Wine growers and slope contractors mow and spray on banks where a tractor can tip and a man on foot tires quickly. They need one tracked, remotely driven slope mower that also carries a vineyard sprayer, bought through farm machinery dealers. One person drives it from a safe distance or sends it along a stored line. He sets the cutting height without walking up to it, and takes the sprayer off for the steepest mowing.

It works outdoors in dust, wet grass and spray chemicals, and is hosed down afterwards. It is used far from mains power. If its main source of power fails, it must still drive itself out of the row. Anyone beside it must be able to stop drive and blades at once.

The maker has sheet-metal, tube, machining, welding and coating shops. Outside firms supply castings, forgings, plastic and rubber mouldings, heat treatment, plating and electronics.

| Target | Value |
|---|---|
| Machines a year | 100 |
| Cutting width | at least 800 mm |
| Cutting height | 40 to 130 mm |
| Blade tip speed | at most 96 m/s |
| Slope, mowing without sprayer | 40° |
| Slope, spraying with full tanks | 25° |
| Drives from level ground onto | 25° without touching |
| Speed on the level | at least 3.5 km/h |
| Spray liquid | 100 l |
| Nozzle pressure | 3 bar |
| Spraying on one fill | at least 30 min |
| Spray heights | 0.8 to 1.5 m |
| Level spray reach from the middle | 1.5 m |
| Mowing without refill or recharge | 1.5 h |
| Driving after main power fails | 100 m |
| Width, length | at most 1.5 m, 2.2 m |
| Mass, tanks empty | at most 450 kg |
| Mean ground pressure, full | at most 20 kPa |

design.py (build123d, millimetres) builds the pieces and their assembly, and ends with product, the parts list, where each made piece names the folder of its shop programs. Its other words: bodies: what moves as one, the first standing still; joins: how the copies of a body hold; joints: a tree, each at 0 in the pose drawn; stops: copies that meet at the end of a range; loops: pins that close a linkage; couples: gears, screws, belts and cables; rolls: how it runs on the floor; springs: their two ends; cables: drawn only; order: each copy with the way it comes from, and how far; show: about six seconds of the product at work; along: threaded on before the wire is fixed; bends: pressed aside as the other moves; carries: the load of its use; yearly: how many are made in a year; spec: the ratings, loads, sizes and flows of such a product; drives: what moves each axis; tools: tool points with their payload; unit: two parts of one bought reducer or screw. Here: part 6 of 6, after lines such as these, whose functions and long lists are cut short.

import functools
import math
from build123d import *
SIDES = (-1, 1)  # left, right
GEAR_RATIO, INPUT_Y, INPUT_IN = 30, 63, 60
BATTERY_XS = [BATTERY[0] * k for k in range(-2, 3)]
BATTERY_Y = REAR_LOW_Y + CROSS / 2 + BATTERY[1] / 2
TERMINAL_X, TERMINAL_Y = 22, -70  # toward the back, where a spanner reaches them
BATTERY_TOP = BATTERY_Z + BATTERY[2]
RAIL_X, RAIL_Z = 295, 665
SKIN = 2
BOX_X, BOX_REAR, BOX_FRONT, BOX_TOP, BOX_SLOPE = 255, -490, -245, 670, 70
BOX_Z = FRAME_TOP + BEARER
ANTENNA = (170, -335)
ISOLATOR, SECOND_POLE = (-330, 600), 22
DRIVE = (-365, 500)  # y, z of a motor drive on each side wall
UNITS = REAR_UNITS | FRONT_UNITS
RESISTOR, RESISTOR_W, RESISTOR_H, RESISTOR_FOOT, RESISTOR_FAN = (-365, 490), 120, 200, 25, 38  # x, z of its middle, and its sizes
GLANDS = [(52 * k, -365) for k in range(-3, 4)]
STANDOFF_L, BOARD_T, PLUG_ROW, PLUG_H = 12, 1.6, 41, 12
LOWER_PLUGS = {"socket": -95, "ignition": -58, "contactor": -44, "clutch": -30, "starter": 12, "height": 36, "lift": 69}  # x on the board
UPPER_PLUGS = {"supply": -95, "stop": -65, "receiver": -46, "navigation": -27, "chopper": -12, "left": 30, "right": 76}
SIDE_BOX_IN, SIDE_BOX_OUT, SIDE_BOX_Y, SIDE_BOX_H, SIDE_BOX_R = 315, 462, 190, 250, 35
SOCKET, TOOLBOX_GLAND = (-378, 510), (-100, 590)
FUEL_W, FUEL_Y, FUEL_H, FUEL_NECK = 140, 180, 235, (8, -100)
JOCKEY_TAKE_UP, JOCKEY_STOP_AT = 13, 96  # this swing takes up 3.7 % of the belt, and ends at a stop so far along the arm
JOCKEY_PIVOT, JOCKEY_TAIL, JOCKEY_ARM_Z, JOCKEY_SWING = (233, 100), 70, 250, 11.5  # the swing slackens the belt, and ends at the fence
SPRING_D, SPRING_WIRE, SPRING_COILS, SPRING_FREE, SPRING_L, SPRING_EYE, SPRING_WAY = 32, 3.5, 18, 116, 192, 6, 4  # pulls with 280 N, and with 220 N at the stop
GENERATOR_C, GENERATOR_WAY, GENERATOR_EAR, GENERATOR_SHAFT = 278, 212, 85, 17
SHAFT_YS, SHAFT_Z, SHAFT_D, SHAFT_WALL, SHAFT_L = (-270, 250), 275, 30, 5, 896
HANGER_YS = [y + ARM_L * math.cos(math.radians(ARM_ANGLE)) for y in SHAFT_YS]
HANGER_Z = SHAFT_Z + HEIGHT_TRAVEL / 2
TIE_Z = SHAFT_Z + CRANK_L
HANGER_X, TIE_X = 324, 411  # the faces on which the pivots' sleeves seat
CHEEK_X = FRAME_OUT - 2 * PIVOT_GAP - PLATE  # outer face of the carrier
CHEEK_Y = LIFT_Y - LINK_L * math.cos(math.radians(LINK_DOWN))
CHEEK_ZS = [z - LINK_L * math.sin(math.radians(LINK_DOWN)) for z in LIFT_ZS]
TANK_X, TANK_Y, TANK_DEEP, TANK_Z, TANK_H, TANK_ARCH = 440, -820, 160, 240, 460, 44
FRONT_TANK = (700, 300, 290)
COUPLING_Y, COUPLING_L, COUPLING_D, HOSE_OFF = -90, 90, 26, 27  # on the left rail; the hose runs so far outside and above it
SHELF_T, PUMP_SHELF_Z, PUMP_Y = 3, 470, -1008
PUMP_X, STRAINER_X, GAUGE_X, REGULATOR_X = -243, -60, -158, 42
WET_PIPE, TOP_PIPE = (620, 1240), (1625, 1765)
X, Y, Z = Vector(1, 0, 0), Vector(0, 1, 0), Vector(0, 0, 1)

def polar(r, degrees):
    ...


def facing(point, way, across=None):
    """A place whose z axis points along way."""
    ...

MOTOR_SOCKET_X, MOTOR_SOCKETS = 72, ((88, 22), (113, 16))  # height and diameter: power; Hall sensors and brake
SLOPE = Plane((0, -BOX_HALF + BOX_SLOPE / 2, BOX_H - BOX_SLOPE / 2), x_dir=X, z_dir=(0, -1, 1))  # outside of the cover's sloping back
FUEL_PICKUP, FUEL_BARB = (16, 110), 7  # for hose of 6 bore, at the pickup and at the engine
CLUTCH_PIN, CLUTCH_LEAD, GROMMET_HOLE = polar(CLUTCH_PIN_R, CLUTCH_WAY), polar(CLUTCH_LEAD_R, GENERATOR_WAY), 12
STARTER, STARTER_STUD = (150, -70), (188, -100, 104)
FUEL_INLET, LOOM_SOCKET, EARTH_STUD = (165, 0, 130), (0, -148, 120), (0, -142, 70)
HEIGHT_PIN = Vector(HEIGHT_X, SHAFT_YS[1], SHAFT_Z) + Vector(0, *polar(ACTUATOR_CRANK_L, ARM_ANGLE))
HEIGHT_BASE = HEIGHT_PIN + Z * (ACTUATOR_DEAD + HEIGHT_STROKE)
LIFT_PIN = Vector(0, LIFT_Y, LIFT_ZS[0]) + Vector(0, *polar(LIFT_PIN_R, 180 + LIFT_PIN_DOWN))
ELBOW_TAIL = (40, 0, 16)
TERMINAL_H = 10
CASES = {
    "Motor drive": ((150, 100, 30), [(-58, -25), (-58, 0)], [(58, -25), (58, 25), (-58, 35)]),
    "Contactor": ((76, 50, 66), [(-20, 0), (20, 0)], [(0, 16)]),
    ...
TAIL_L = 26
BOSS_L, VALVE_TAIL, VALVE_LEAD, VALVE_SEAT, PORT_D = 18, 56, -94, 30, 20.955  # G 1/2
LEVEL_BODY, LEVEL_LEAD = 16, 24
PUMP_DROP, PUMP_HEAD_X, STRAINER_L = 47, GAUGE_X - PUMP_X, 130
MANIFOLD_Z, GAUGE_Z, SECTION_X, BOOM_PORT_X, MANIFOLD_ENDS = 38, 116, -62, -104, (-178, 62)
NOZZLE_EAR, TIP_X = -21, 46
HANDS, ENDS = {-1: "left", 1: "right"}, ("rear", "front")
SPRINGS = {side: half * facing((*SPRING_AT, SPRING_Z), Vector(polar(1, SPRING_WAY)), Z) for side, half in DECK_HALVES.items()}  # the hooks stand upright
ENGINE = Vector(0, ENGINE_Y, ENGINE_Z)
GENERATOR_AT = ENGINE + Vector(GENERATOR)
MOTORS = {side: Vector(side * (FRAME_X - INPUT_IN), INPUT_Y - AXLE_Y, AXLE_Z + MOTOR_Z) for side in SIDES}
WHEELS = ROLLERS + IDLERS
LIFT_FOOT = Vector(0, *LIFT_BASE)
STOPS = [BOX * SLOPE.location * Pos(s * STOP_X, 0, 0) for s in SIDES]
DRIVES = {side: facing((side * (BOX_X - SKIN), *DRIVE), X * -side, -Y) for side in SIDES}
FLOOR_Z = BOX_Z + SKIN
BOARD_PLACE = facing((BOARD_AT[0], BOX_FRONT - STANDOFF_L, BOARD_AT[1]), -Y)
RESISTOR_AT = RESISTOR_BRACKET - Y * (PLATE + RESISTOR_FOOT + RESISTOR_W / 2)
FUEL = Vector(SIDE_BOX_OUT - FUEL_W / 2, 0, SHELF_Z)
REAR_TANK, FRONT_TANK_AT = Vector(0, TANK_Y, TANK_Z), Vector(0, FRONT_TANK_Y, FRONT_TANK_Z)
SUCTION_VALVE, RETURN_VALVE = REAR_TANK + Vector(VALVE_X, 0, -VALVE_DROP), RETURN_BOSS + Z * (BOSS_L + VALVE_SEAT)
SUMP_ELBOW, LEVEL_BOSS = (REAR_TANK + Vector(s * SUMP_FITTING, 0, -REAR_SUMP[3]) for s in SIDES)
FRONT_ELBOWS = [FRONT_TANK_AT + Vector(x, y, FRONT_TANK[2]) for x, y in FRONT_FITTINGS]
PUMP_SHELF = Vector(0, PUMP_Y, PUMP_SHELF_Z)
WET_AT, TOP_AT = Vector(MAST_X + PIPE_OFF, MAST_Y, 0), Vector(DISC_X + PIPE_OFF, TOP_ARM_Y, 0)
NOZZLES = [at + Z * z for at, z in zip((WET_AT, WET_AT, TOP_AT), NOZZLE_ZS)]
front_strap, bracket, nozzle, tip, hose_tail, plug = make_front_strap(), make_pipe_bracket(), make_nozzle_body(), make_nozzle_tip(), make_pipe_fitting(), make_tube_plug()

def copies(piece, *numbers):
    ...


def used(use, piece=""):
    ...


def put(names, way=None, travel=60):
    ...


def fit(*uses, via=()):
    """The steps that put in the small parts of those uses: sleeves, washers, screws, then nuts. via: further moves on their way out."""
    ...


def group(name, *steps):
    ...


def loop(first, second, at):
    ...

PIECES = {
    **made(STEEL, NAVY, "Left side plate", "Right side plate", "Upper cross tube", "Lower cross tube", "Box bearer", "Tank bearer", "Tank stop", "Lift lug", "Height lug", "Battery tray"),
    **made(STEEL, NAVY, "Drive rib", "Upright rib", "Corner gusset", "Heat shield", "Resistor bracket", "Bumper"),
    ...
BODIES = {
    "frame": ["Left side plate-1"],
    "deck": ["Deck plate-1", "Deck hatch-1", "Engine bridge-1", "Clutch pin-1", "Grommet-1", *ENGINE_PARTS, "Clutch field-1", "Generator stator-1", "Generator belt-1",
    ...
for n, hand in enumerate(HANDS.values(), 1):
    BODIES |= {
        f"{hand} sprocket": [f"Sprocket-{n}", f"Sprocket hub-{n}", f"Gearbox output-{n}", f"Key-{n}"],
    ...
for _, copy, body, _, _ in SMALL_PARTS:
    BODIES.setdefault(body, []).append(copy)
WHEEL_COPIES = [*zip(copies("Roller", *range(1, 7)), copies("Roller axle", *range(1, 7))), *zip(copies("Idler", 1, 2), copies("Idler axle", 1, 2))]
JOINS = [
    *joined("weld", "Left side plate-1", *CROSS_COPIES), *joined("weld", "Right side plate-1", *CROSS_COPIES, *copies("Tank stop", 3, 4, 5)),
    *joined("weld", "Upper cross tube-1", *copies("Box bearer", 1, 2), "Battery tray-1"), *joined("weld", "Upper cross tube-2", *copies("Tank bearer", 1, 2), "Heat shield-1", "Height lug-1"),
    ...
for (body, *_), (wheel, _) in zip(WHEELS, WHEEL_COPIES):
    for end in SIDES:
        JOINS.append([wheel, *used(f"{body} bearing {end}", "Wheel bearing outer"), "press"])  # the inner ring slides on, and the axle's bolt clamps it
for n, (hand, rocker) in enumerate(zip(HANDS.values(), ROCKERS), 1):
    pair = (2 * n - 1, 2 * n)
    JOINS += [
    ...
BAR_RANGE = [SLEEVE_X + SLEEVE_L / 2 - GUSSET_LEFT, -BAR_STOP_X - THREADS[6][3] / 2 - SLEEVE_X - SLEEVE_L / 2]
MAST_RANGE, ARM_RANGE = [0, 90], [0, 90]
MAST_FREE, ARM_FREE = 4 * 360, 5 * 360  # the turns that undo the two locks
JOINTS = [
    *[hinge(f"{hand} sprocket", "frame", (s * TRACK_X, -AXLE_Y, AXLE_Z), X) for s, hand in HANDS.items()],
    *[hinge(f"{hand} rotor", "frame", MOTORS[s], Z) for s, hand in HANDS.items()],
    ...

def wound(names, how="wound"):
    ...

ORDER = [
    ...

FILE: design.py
    group("front tank", put("Front tank-1"), put(["Tank elbow-1", "Return elbow-1"], Z, 350), put("Outlet boss-2", -Z), put("Drain plug-1", -Z), put("Tank neck-2", Z), put("Tank lid-2", Z)),
    put("@front tank", Z, 400), wound(copies("Front strap", 1, 2), "tied"),
    group("crossbar", put("Crossbar-1"), put("Mast gusset-1", -Y), put("Tube plug-1", -X), put("Tube plug-2", X)), put("@crossbar", X, 1000), *fit("bar stop", "bar clamps"),
    group("top arm", put("Top arm-1"), put("Pipe bracket-3", Z), put("Top pipe-1", Z, 120), *fit("top arm nuts"),
          put(["Nozzle body-3", "Nozzle tip-3"], -Z, 100), *fit("top arm nozzles"), put("Hose tail-3", -Z), put("Pipe cap-1", Z), put("Tube plug-4", Z)),
    group("mast", put("Mast post-1"), put(copies("Pipe bracket", 1, 2), -Z, 600), put("Mast socket-1", -Z, 200), put("Wet pipe-1", Z, 450), put("Index disc-1", Y), *fit("mast nuts"),
          put(["Nozzle body-1", "Nozzle tip-1"], -Z), put(["Nozzle body-2", "Nozzle tip-2"], Z, 100), *fit("mast nozzles"), put("Hose tail-1", -Z), put("Hose tail-2", Z), put("Tube plug-3", Z)),
    group("mast lock", put("Mast clamp screw-1"), put("Lock collar-1", Y)), put("@mast", Z, 120), *fit("mast hinge"), put("@mast lock", -Y), put("@top arm", Y), *fit("top arm hinge", "top arm clamp"),
    wound(copies("Track", 1, 2)),  # endless, and levered on from the side with the idler screwed back
]


def run(d, finish, *way):
    """A cable through corners, each rounded to 3.4 diameters; a body's name says what carries the corners after it."""
    corners = []
    for item in way:
        if isinstance(item, str):
            body = item
        else:
            corners.append((body, Vector(item)))
    ways = [(b - a).normalized() for (_, a), (_, b) in zip(corners, corners[1:])]
    through = [(*corners[0], ways[0])]
    for (body, corner), before, after in zip(corners[1:], ways, ways[1:]):
        r, half = CABLE_BEND * d, math.radians(before.get_angle(after)) / 2
        lead, bulge = r * math.tan(half), r / math.cos(half) - r
        through += [(body, corner - before * lead, before), (body, corner + (after - before).normalized() * bulge, (before + after).normalized()), (body, corner + after * lead, after)]
    return cable(d, finish, [*through, (*corners[-1], ways[-1])])


def cable(d, finish, through):
    return {"d": d, "finish": finish, "through": [[body, [round(v, 1) for v in point], [round(v, 3) for v in way]] for body, point, way in through]}


def coil(start, end, line, turns):
    """Coiled hose round a smooth line; start and end are (body, point, direction), and each carries the nearer half."""
    with BuildLine() as centre:
        Spline(*line)
    path, steps, through = centre.line.edge(), turns * COIL_STEPS, [start]
    for k in range(steps + 1):
        along, turn = path % (k / steps), 360 * k / COIL_STEPS
        out = along.cross(Y).normalized().rotate(Axis((0, 0, 0), along), turn)
        through.append(((start, end)[2 * k > steps][0], path @ (k / steps) + out * COIL_R, (along.cross(out) * 2 * math.pi * COIL_R * turns + along * path.length).normalized()))
    return cable(COIL_D, COIL_BLUE, [*through, end])


def level(point, z):
    return Vector(*tuple(point)[:2], z)


def over(start, end, z):
    """Up from one point, across at z, and down to the other."""
    return start, level(start, z), level(end, z), end


def terminal(unit, k, side=0):
    (_, _, high), studs, plugs = CASES[unit]
    return ((DRIVES[side] if side else Pos(*UNITS[unit], FLOOR_Z)) * Pos(*(studs + plugs)[k], high + TERMINAL_H)).position


def drive_end(side, k, out=35):
    """A corner in front of a drive's terminal, and the terminal."""
    point = terminal("Motor drive", k, side)
    return point - X * side * out, point


def pole(battery, side):
    return Vector(BATTERY_XS[battery - 1] + side * TERMINAL_X, BATTERY_Y + TERMINAL_Y, BATTERY_TOP + 8)


def plug(name, x=0):
    row = -PLUG_ROW if name in LOWER_PLUGS else PLUG_ROW
    return (BOARD_PLACE * Pos((LOWER_PLUGS | UPPER_PLUGS)[name] + x, row, BOARD_T + PLUG_H)).position


def leave(name, out, x=0):
    """A plug of the board, and a corner so far in front of it."""
    return plug(name, x), plug(name, x) - Y * out


def from_pole(battery, side):
    """From a battery's terminal forward, over the clamp and under the cross tube."""
    return "frame", pole(battery, side), pole(battery, side) + Vector(0, 60, 14)


def gland(n, x=0, y=0):
    return Vector(GLANDS[n - 1][0] + x, GLANDS[n - 1][1] + y, BOX_Z)


def from_board(name, hole, low):
    """From a plug of the board out over a gland, and down through it to low."""
    return "frame", *leave(name, 40), level(hole, plug(name).Z), level(hole, low)


def sprayer_lead(drop):
    """From the socket's plug to the carrier; the leads are taped together, one so far under the first."""
    return "frame", SOCKET_AT - Y * 62 - Z * drop / 3, SOCKET_AT - Y * 150 - Z * drop, (-390, -500, 545 - drop), "carrier", (-420, -685, 388 - drop)


CABLE_BEND, COIL_D, COIL_R, COIL_STEPS = 3.4, 10, 32, 6
RED, DARK, COIL_BLUE, CLEAR_HOSE, PALE_HOSE = "red rubber", "black rubber", "#4353c2 plastic", "#dfe6d8 plastic", "#5b93dc plastic"
ISOLATOR_IN, ISOLATOR_OUT = (Vector(BOX_X - SKIN - 48, ISOLATOR[0] + s * 12, ISOLATOR[1]) for s in SIDES)
LOW_IN, LOW_OUT = (stud + Z * SECOND_POLE for stud in (ISOLATOR_IN, ISOLATOR_OUT))  # the isolator's 12 V pole
ANTENNA_FOOT, STOP_BACKS = Vector(*ANTENNA, BOX_TOP - 16), [(stop * Pos(0, 0, -47)).position for stop in STOPS]
SOCKET_AT, TOOLBOX_HOLE = Vector(SOCKET[0], -SIDE_BOX_Y, SOCKET[1]), Vector(-SIDE_BOX_IN, *TOOLBOX_GLAND)
PUMP_AXIS, RESISTOR_PLUG = PUMP_SHELF + Vector(PUMP_X, 0, -SHELF_T - PUMP_DROP), RESISTOR_AT + Vector(20, -RESISTOR_W / 2 - 9, 40)
STRAINER_TOP, MANIFOLD = PUMP_SHELF + Vector(STRAINER_X, 0, -SHELF_T), PUMP_SHELF + Z * MANIFOLD_Z
HEIGHT_MOTOR, LIFT_MOTOR = HEIGHT_BASE + Vector(0, -46, -26), (facing(LIFT_FOOT, LIFT_PIN - LIFT_FOOT, X) * Pos(0, -46, 163)).position
SUCTION_TAIL, RETURN_TAIL = (at + way * ELBOW_TAIL[0] + Z * ELBOW_TAIL[2] for at, way in zip(FRONT_ELBOWS, (-X, -Y)))
SUMP_TAIL, LEVEL_PLUG = SUMP_ELBOW - Vector(ELBOW_TAIL), LEVEL_BOSS + Vector(0, LEVEL_LEAD, -BOSS_L - LEVEL_BODY / 2)

COUPLING_REAR, COUPLING_FRONT = (Vector(-RAIL_X - HOSE_OFF, COUPLING_Y + s * (COUPLING_L / 2 + TAIL_L), RAIL_Z + HOSE_OFF) for s in SIDES)
FUEL_TAIL = FUEL + Vector(*FUEL_PICKUP, FUEL_H) + Vector(-ELBOW_TAIL[0], 0, ELBOW_TAIL[2])
RECTIFIER, CLUTCH_HOLE = GENERATOR_AT + Z * 160, ENGINE + Vector(CLUTCH_LEAD)

# Supply rails, with a common minus
#   48 V, 125 A (16 mm2): batteries 2 to 5 in series, battery sensor, main fuse, isolator. It feeds both motor drives through the
#     contactor (10 mm2 each), and the converter through a 15 A fuse.
#   The generator joins on the batteries' side of the isolator, through its own 80 A fuse. It gives the loads up to 60 A; by the battery
#     sensor its regulator holds the charge to 6 A and 55.2 V, and to less when the batteries are warm.
#   What the drives give back downhill, up to 37 A, goes above 57 V through the brake chopper, on their side of the contactor, into the
#     brake resistor (6 mm2), which takes 2.7 kW there. Four thin cores of its cable serve its fan and its thermal switch.
#   12 V, 30 A (4 mm2): the converter, buffered by battery 1 through a 30 A fuse, both ahead of the isolator's second pole. That feeds
#     the control board, so the key stops engine, blades and tracks. Battery 1 also cranks the engine (16 mm2, unfused as is usual).
#     Fuses on the board: main 30 A, logic and stop loop 3 A, sprayer 10 A, and 7.5 A each for clutch with starter, height, lift and brakes.
#   5 V, 1 A: the board's regulator, for controller, receiver, navigation unit and the actuators' potentiometers.
# Loads and inputs
#   Track motors: each from its drive by a three-core 6 mm2 cable; Hall sensors and brake by a second cable from the same drive.
#   Drives: an eight-core cable each from the board (enable, speed, direction, speed pulses, the ready contact, and the brake's feed,
#     which the drive's plug passes on). Chopper: four cores to the board, for the bus voltage and the resistor's thermal switch.
#   Motor brakes: two relays in series. The first one's coil is fed through the ready contacts of both drives, so a trip or a blown fuse
#     closes the brakes without the controller. The second is the controller's own: it sets the brakes at standstill before it drops the
#     torque, and at once on overspeed. It reads the brakes' feed back, and tries each relay alone before a start.
#     It slows the machine when the bus passes 59 V, and stops it when the resistor is hot.
#   Height and lift actuators: a pair of reversing relays each on the board, five cores with the potentiometer.
#   Clutch: a relay in its plus and a MOSFET in its return. The engine's start relay: a relay in its plus.
#   The engine's run relay and the contactor's coil: a MOSFET each, two cores.
#   Pump, section valve and the two tank valves: three MOSFETs, by the four-pole socket and a lead to each; the valves' lead
#     passes the level switch.
#   Receiver (five cores, with its safety relay) and navigation unit (four cores): a cable each to the board, and a coaxial lead each to the antenna.
#   Stop: both buttons' first contacts and the safety relay, in series, feed the coils of every relay, the contactor and the run relay. The
#     second contacts, in series too, gate every output, the drives' enable too, and feed the second brake relay. Any one opens both brake relays
#     and closes the clutch's brake.
# Liquid: the two tank valves switch together, so the regulator returns to the tank that the pump draws from. With the section valve
#   shut, the pump stirs that tank. The front tank is the counterweight of the rear one: it is filled first, and the level switch lets the
#   valves turn to it only once the rear one is empty. The drives change speed by 0.5 m/s2 at most.
# Lugs, terminal boots, cable ties and the clip on every hose tail are not drawn
CABLES = [
    *[run(8, RED, "frame", pole(n, 1), pole(n + 1, -1)) for n in (2, 3, 4)],
    run(7, DARK, "frame", *over(pole(1, -1), pole(2, -1), 335)),
    run(8, RED, *from_pole(5, 1), *over(level(gland(6, 4), 315), terminal("Battery sensor", 0), 490)),
    run(3, DARK, *from_pole(5, -1), *over(level(gland(6, -5), 315), terminal("Battery sensor", 2), 470)),
    run(8, RED, "frame", *over(terminal("Battery sensor", 1), terminal("Main fuse", 0), 500)),
    run(8, RED, "frame", terminal("Main fuse", 1), level(terminal("Main fuse", 1), ISOLATOR[1]), ISOLATOR_IN - X * 60, ISOLATOR_IN),
    run(8, RED, "frame", ISOLATOR_OUT, ISOLATOR_OUT - X * 40, ISOLATOR_OUT + Vector(-40, 0, -60), level(terminal("Contactor", 1), ISOLATOR[1] - 60), terminal("Contactor", 1)),
    run(7, RED, "frame", terminal("Contactor", 0), level(terminal("Contactor", 0), 520), (120, -320, 520), *drive_end(1, 1)),
    run(7, RED, "frame", terminal("Contactor", 0), level(terminal("Contactor", 0), 560), (-120, -380, 560), *drive_end(-1, 1)),
    run(8, DARK, *from_pole(2, -1), level(gland(2, 5.5, 3), 315), level(gland(2, 5.5, 3), 525), *drive_end(-1, 0)),
    run(7, DARK, "frame", *drive_end(-1, 0, 60)[::-1], *drive_end(1, 0, 60)),
    *[run(7, colour, "frame", terminal("Motor drive", k, -1), level(terminal("Brake chopper", 1 - k), terminal("Motor drive", k, -1).Z), terminal("Brake chopper", 1 - k)) for k, colour in enumerate((DARK, RED))],
    run(11, DARK, "frame", *over(terminal("Brake chopper", 2), level(gland(2, -4.5, 1.5), 328), 505), (-286, -262, 328), (-286, -262, 638), (-286, RESISTOR_PLUG.Y - 90, 638),
        Vector(-295, RESISTOR_PLUG.Y, RESISTOR_PLUG.Z), RESISTOR_PLUG),
    run(4, DARK, "frame", *leave("chopper", 38), terminal("Brake chopper", 3) + Vector(25, 0, 60), terminal("Brake chopper", 3) + Z * 25, terminal("Brake chopper", 3)),
    run(5, RED, "frame", ISOLATOR_OUT, level(terminal("Fuse block", 1), ISOLATOR[1]), terminal("Fuse block", 1)),
    run(4, RED, "frame", *over(terminal("Fuse block", 0), terminal("Voltage converter", 3), 480)),
    run(5, DARK, "frame", terminal("Motor drive", 0, 1), level(terminal("Voltage converter", 2), DRIVE[1] - 25), terminal("Voltage converter", 2)),
    run(5, RED, *from_pole(1, 1), *over(level(gland(2, 2, -7.5), 315), terminal("Fuse block", 2), 510)),
    run(5, RED, "frame", terminal("Fuse block", 3), level(terminal("Fuse block", 3), LOW_IN.Z), LOW_IN - X * 30, LOW_IN),
    run(5, RED, "frame", terminal("Voltage converter", 0), level(terminal("Voltage converter", 0), 570), LOW_IN - X * 70, LOW_IN),
    run(5, RED, "frame", LOW_OUT, *leave("supply", 47, -3.6)[::-1]),
    run(5, DARK, "frame", *leave("supply", 30, 3.6), level(terminal("Voltage converter", 1), 500), terminal("Voltage converter", 1)),
    *[run(d, DARK, "frame", MOTORS[s] + Vector(-s * MOTOR_SOCKET_X, 0, z), level(gland(hole, 0, y), low), level(gland(hole, 0, y), high), *drive_end(s, k, 53))
      for s, hole in zip(SIDES, (1, 7)) for (z, _), d, y, k, low, high in zip(MOTOR_SOCKETS, (12, 6), (3, -7), (3, 2), (328, 342), (460 + 25 * s, 500 - 25 * s))],
    *[run(8, DARK, "frame", *leave(hand, 60), *drive_end(s, 4)) for s, hand in HANDS.items()],
    run(5, DARK, "frame", *leave("contactor", 60), level(terminal("Contactor", 2), plug("contactor").Z), terminal("Contactor", 2)),
    *[run(4, DARK, "frame", *leave(name, 60), level(terminal(unit, 1), 540), terminal(unit, 1)) for name, unit in (("receiver", "Radio receiver"), ("navigation", "Navigation unit"))],
    *[run(3, DARK, "frame", *over(terminal(unit, 0), ANTENNA_FOOT + X * u, z)) for unit, u, z in (("Radio receiver", 3, 575), ("Navigation unit", -3, 585))],
    *[run(5, DARK, "frame", back, back - SLOPE.z_dir * 50, *leave("stop", 45, 3 * s)[::-1]) for s, back in zip(SIDES, STOP_BACKS)],
    run(6, DARK, *from_board("lift", gland(4, 6), 315), (60, -400, 315), (60, -600, 315), LIFT_MOTOR + Vector(20, 0, 50), "lift actuator", LIFT_MOTOR + Z * 30, LIFT_MOTOR),
    run(6, DARK, *from_board("height", gland(3, 6), 320), (-268, -250, 320), (-268, -250, 630), "height actuator", level(HEIGHT_MOTOR, 630), HEIGHT_MOTOR),
    run(8, DARK, *from_board("socket", gland(3, -4, -3), 335), (-290, -285, 335), (-290, -285, 590), TOOLBOX_HOLE + X * 45, level((SOCKET[0], TOOLBOX_HOLE.Y), TOOLBOX_HOLE.Z), SOCKET_AT + Y * 90, SOCKET_AT + Y * 22),
    run(6, DARK, *sprayer_lead(0), (-452, -745, 385), (-452, -905, 385), (-390, -985, 390), PUMP_AXIS - X * 100, PUMP_AXIS - X * 64),
    run(4, DARK, *sprayer_lead(5), (-452, -745, 380), (-452, -905, 380), (-385, -975, 390), (-325, -972, 474), (-100, -970, 474), MANIFOLD + Vector(SECTION_X, 45, 40), MANIFOLD + Vector(SECTION_X, 23, 40)),
    run(4, DARK, *sprayer_lead(9), (-380, -720, 215), LEVEL_PLUG + Vector(-60, 95, 40), LEVEL_PLUG + Y * 50, LEVEL_PLUG),
    run(4, DARK, "carrier", LEVEL_PLUG - X * 3, LEVEL_PLUG + Vector(-3, 40, 0), SUCTION_VALVE + Vector(VALVE_LEAD - 30, 85, 22), SUCTION_VALVE + X * (VALVE_LEAD - 30), SUCTION_VALVE + X * VALVE_LEAD),
    run(4, DARK, "carrier", LEVEL_PLUG + X * 3, LEVEL_PLUG + Vector(3, 95, 0), (180, -696, 300), (180, -696, 500), RETURN_VALVE + Vector(30 - VALVE_LEAD, 92, -50), RETURN_VALVE + X * (30 - VALVE_LEAD), RETURN_VALVE - X * VALVE_LEAD),
    run(5, DARK, *from_board("starter", gland(4, -5, -4), 335), (10, -250, 335), "deck", ENGINE + Vector(LOOM_SOCKET) - Y * 70, ENGINE + Vector(LOOM_SOCKET)),
    run(5, DARK, *from_board("ignition", gland(4, -4, 6), 345), (-10, -250, 345), "deck", ENGINE + Vector(LOOM_SOCKET) + Vector(-4, -60, 0), ENGINE + Vector(LOOM_SOCKET) - X * 4),
    run(5, DARK, *from_board("clutch", gland(3, 0, 7), 330), (-40, -250, 330), "deck", (-60, -170, 440), level(CLUTCH_HOLE, 440), level(CLUTCH_HOLE, 338), level(ENGINE + Vector(polar(62, GENERATOR_WAY)), 338)),
    run(9, RED, *from_pole(1, 1), (-110, -310, 318), (120, -240, 325), "deck", ENGINE + Vector(STARTER_STUD) + Vector(0, -90, -50), ENGINE + Vector(STARTER_STUD) - Z * 50, ENGINE + Vector(STARTER_STUD)),
    run(9, DARK, *from_pole(1, -1), (-170, -300, 315), (-30, -235, 315), "deck", ENGINE + Vector(EARTH_STUD) - Y * 65, ENGINE + Vector(EARTH_STUD)),
    # The generator's plus, its minus, and the battery sensor's lead to its regulator
    *[run(d, colour, "frame", *start, level(gland(5, x, y), high), level(gland(5, x, y), 340), (60, -240 + y, 340), "deck", (-100, -200 + y, 470), (-160, -175 + y, 600), RECTIFIER + Vector(2 * y, y, 50), RECTIFIER + Vector(2 * y, y, 0))
      for d, colour, x, y, high, start in ((7, RED, -3, -5, 490, [terminal("Main fuse", 2), level(terminal("Main fuse", 2), 490)]), (7, DARK, -3, 5, DRIVE[1] - 25, [terminal("Motor drive", 0, 1)]),
                                           (3, DARK, 6, 0, 465, [terminal("Battery sensor", 2), level(terminal("Battery sensor", 2), 465)]))],
    # Hoses: fuel; front tank to the coupling, and on to the suction valve; rear sump to that valve; on to the strainer and the pump; regulator to the return valve, and on to the front tank; the two coils
    run(11, DARK, "frame", FUEL_TAIL, level((280, FUEL_TAIL.Y), FUEL_TAIL.Z), (280, 130, 440), (270, 30, 440), "deck", ENGINE + Vector(FUEL_INLET) + X * 75, ENGINE + Vector(FUEL_INLET)),
    run(15, CLEAR_HOSE, "frame", SUCTION_TAIL, SUCTION_TAIL - X * 240, (-335, 455, 660), (-325, 370, 692), COUPLING_FRONT),
    run(15, PALE_HOSE, "frame", COUPLING_REAR, (-322, -370, 692), (-322, -490, 610), (-300, -495, 520), "carrier", (-280, -670, 340), (-240, -690, 210), SUCTION_VALVE + Y * 140, SUCTION_VALVE + Y * VALVE_TAIL),
    run(15, DARK, "carrier", SUMP_TAIL, SUCTION_VALVE + X * VALVE_TAIL),
    run(15, DARK, "carrier", SUCTION_VALVE - Y * VALVE_TAIL, SUCTION_VALVE - Y * 150, STRAINER_TOP + Vector(115, 30, -170), STRAINER_TOP + Vector(115, 0, -24), STRAINER_TOP + Vector(30 + TAIL_L, 0, -24)),
    run(14, DARK, "carrier", *over(STRAINER_TOP - Z * (STRAINER_L + TAIL_L), PUMP_AXIS + Vector(PUMP_HEAD_X, 0, -36 - TAIL_L), 255)),
    run(14, CLEAR_HOSE, "carrier", MANIFOLD + X * (MANIFOLD_ENDS[1] + TAIL_L), MANIFOLD + X * 190, (290, -975, 515), (290, -915, 620), (280, -920, 760), RETURN_VALVE - Y * 120, RETURN_VALVE - Y * VALVE_TAIL),
    run(14, CLEAR_HOSE, "carrier", RETURN_VALVE + Y * VALVE_TAIL, RETURN_VALVE + Y * 130, (260, -610, 630), "frame", (318, -490, 640), (318, -370, 692), (325, 370, 692), (335, 455, 660), RETURN_TAIL - Y * 32, RETURN_TAIL),
    coil(("carrier", MANIFOLD + Vector(BOOM_PORT_X, -10 - TAIL_L, 0), -Y), ("mast", WET_AT + Z * (WET_PIPE[0] - 24), Z),
         [(-70, -1090, 492), (27, -1095, 418), (129, -1080, 341), (219, -1060, 313), (340, -1040, 325), (447, -1030, 390), (520, -1022, 470), (585, -1012, 535)], 44),
    coil(("mast", WET_AT + Z * (WET_PIPE[1] + 24), Z), ("top arm", TOP_AT + Z * (TOP_PIPE[0] - 24), Z), [(612, -905, 1315), (600, -880, 1420), (585, -865, 1545)], 16),
]

product = {
    "name": "Tracked hybrid slope mower with vineyard sprayer",
    "yearly": 100,
    "pieces": PIECES,
    "bodies": BODIES,
    "joins": JOINS,
    "joints": JOINTS,
    "loops": [
        # The deck's weight keeps the ram's pin at the end of the crank's slot, and its float is no joint
        loop("height ram", "front rocker", HEIGHT_PIN),
        loop("deck", "front rocker", (0, HANGER_YS[1], HANGER_Z)),
        *[loop(f"{hand} tie rod", "front rocker", (s * TIE_X, SHAFT_YS[1], TIE_Z)) for s, hand in HANDS.items()],
        loop("lift ram", "lift arms", LIFT_PIN),
        *[loop(f"{hand} top link", "carrier", (s * CHEEK_X, CHEEK_Y, CHEEK_ZS[1])) for s, hand in HANDS.items()],
    ],
    "stops": [
        {"joint": "crossbar", "at": BAR_RANGE[0], "between": ["Mast gusset-1", "Bar sleeve-2"]},
        {"joint": "crossbar", "at": BAR_RANGE[1], "between": [*used("bar stop", "Bolt"), "Bar sleeve-1"]},
        *[{"joint": f"{hand} jockey arm", "at": JOCKEY_SWING, "between": [f"Jockey arm-{n}", f"{hand.capitalize()} belt fence-1"]} for n, hand in enumerate(HANDS.values(), 1)],
        *[{"joint": f"{hand} jockey arm", "at": -JOCKEY_TAKE_UP, "between": [f"Jockey arm-{n}", f"Jockey stop-{n}"]} for n, hand in enumerate(HANDS.values(), 1)],
        *[{"joint": "mast", "at": at, "between": ["Mast clamp screw-1", "Mast gusset-1"]} for at in MAST_RANGE],
        *[{"joint": "top arm", "at": at, "between": ["Top arm clamp screw-1", "Index disc-1"]} for at in ARM_RANGE],
    ],
    "bends": [[f"Cutter belt-{n}", f"Jockey pulley-{n}"] for n in (1, 2)],
    "springs": [{"copy": f"Jockey spring-{n}", "from": ["deck", list(SPRINGS[s].position)], "to": [f"{hand} jockey arm", list((SPRINGS[s] * Pos(0, 0, SPRING_L)).position)]} for n, (s, hand) in enumerate(HANDS.items(), 1)],
    "couples": [
        *[{"follows": f"{hand} rotor", "drive": f"{hand} sprocket", "ratio": GEAR_RATIO, "between": [f"Gearbox input-{n}", f"Gearbox output-{n}"], "unit": True} for n, hand in enumerate(HANDS.values(), 1)],
        *[{"follows": body, "drive": f"{HANDS[s]} sprocket", "between": [wheel, f"Sprocket-{1 + (s > 0)}"], "belt": f"Track-{1 + (s > 0)}"} for (body, s, *_), (wheel, _) in zip(WHEELS, WHEEL_COPIES)],
        # The blades follow the crankshaft only while the clutch is on; off, as for spraying, its brake stops them
        *[{"follows": f"{hand} {what}", "drive": "crankshaft", "between": [f"{piece}-{n}", "Clutch rotor-1"], "belt": f"Cutter belt-{n}"}
          for n, hand in enumerate(HANDS.values(), 1) for what, piece in (("blade", "Spindle pulley"), ("jockey", "Jockey pulley"))],
        {"follows": "generator", "drive": "crankshaft", "between": ["Generator pulley-1", "Crank pulley-1"], "belt": "Generator belt-1"},
    ],
    "drives": [
        *[{"joint": f"{hand} sprocket", "by": [f"Motor stator-{n}", f"Motor rotor-{n}"], "rated": 172, "peak": 240, "speed": 600, "brake": True} for n, hand in enumerate(HANDS.values(), 1)],
        {"joint": "crankshaft", "by": ["Engine block-1", "Crankshaft-1"], "rated": 34, "peak": 42, "speed": 21600},
        # The actuators have no brake: their screws lock themselves
        {"joint": "cutting height", "by": ["Height actuator-1", "Height ram-1"], "rated": 6000, "peak": 6000, "speed": 5, "brake": True},
        {"joint": "lift", "by": ["Lift actuator-1", "Lift ram-1"], "rated": 6000, "peak": 6000, "speed": 5, "brake": True},
    ],
    "tools": [
        {"on": "Rear tank-1", "at": list(REAR_TANK + Z * TANK_H / 2), "payload_kg": 50},
        {"on": "Front tank-1", "at": list(FRONT_TANK_AT + Z * FRONT_TANK[2] / 2), "payload_kg": 50},
    ],
    "rolls": {"along": [0, 1, 0], "wheels": [[f"{hand} sprocket", f"Sprocket-{n}"] for n, hand in enumerate(HANDS.values(), 1)]},
    "carries": [{"on": ["Rear tank-1"], "newtons": 500}, {"on": ["Front tank-1"], "newtons": 500}],
    "cables": CABLES,
    "order": ORDER,
    "show": [
        {"move": {"lift": 70, "crossbar": 110, "arm lock": ARM_FREE}, "seconds": 0.9},
        {"move": {"top arm": 30}, "seconds": 0.4},
        {"move": {"arm lock": 0}, "seconds": 0.2},
        {"move": {"roll": 900, "crankshaft": 1080}, "seconds": 1.8, "steady": True},
        {"move": {"mast lock": MAST_FREE, "arm lock": ARM_FREE}, "seconds": 0.3},
        {"move": {"mast": 90, "top arm": 0, "cutting height": 80}, "seconds": 1.2},
        {"move": {"mast lock": 0, "arm lock": 0}, "seconds": 0.3},
        {"move": {"roll": 1500, "crankshaft": 1800}, "seconds": 1.2, "steady": True},
    ],
    # The mass is an estimate: a carrier of about 365 kg and the empty sprayer.
    "spec": {
        "grams": 405000, "size": [None, None, 1770], "volts": 48, "watts": 4000,
        "loads": [{"in": f"{tank} tank-1", "bar": 0.05} for tank in ("Rear", "Front", "Fuel")],  # vented: only the liquid's own head
        "flows": [{"of": "water", "bar": 3, "in": list(TOP_AT + Z * (TOP_PIPE[0] - 20)), "out": list(NOZZLES[2] + X * (TIP_X + 25)), "bore": 1}],
    },
}
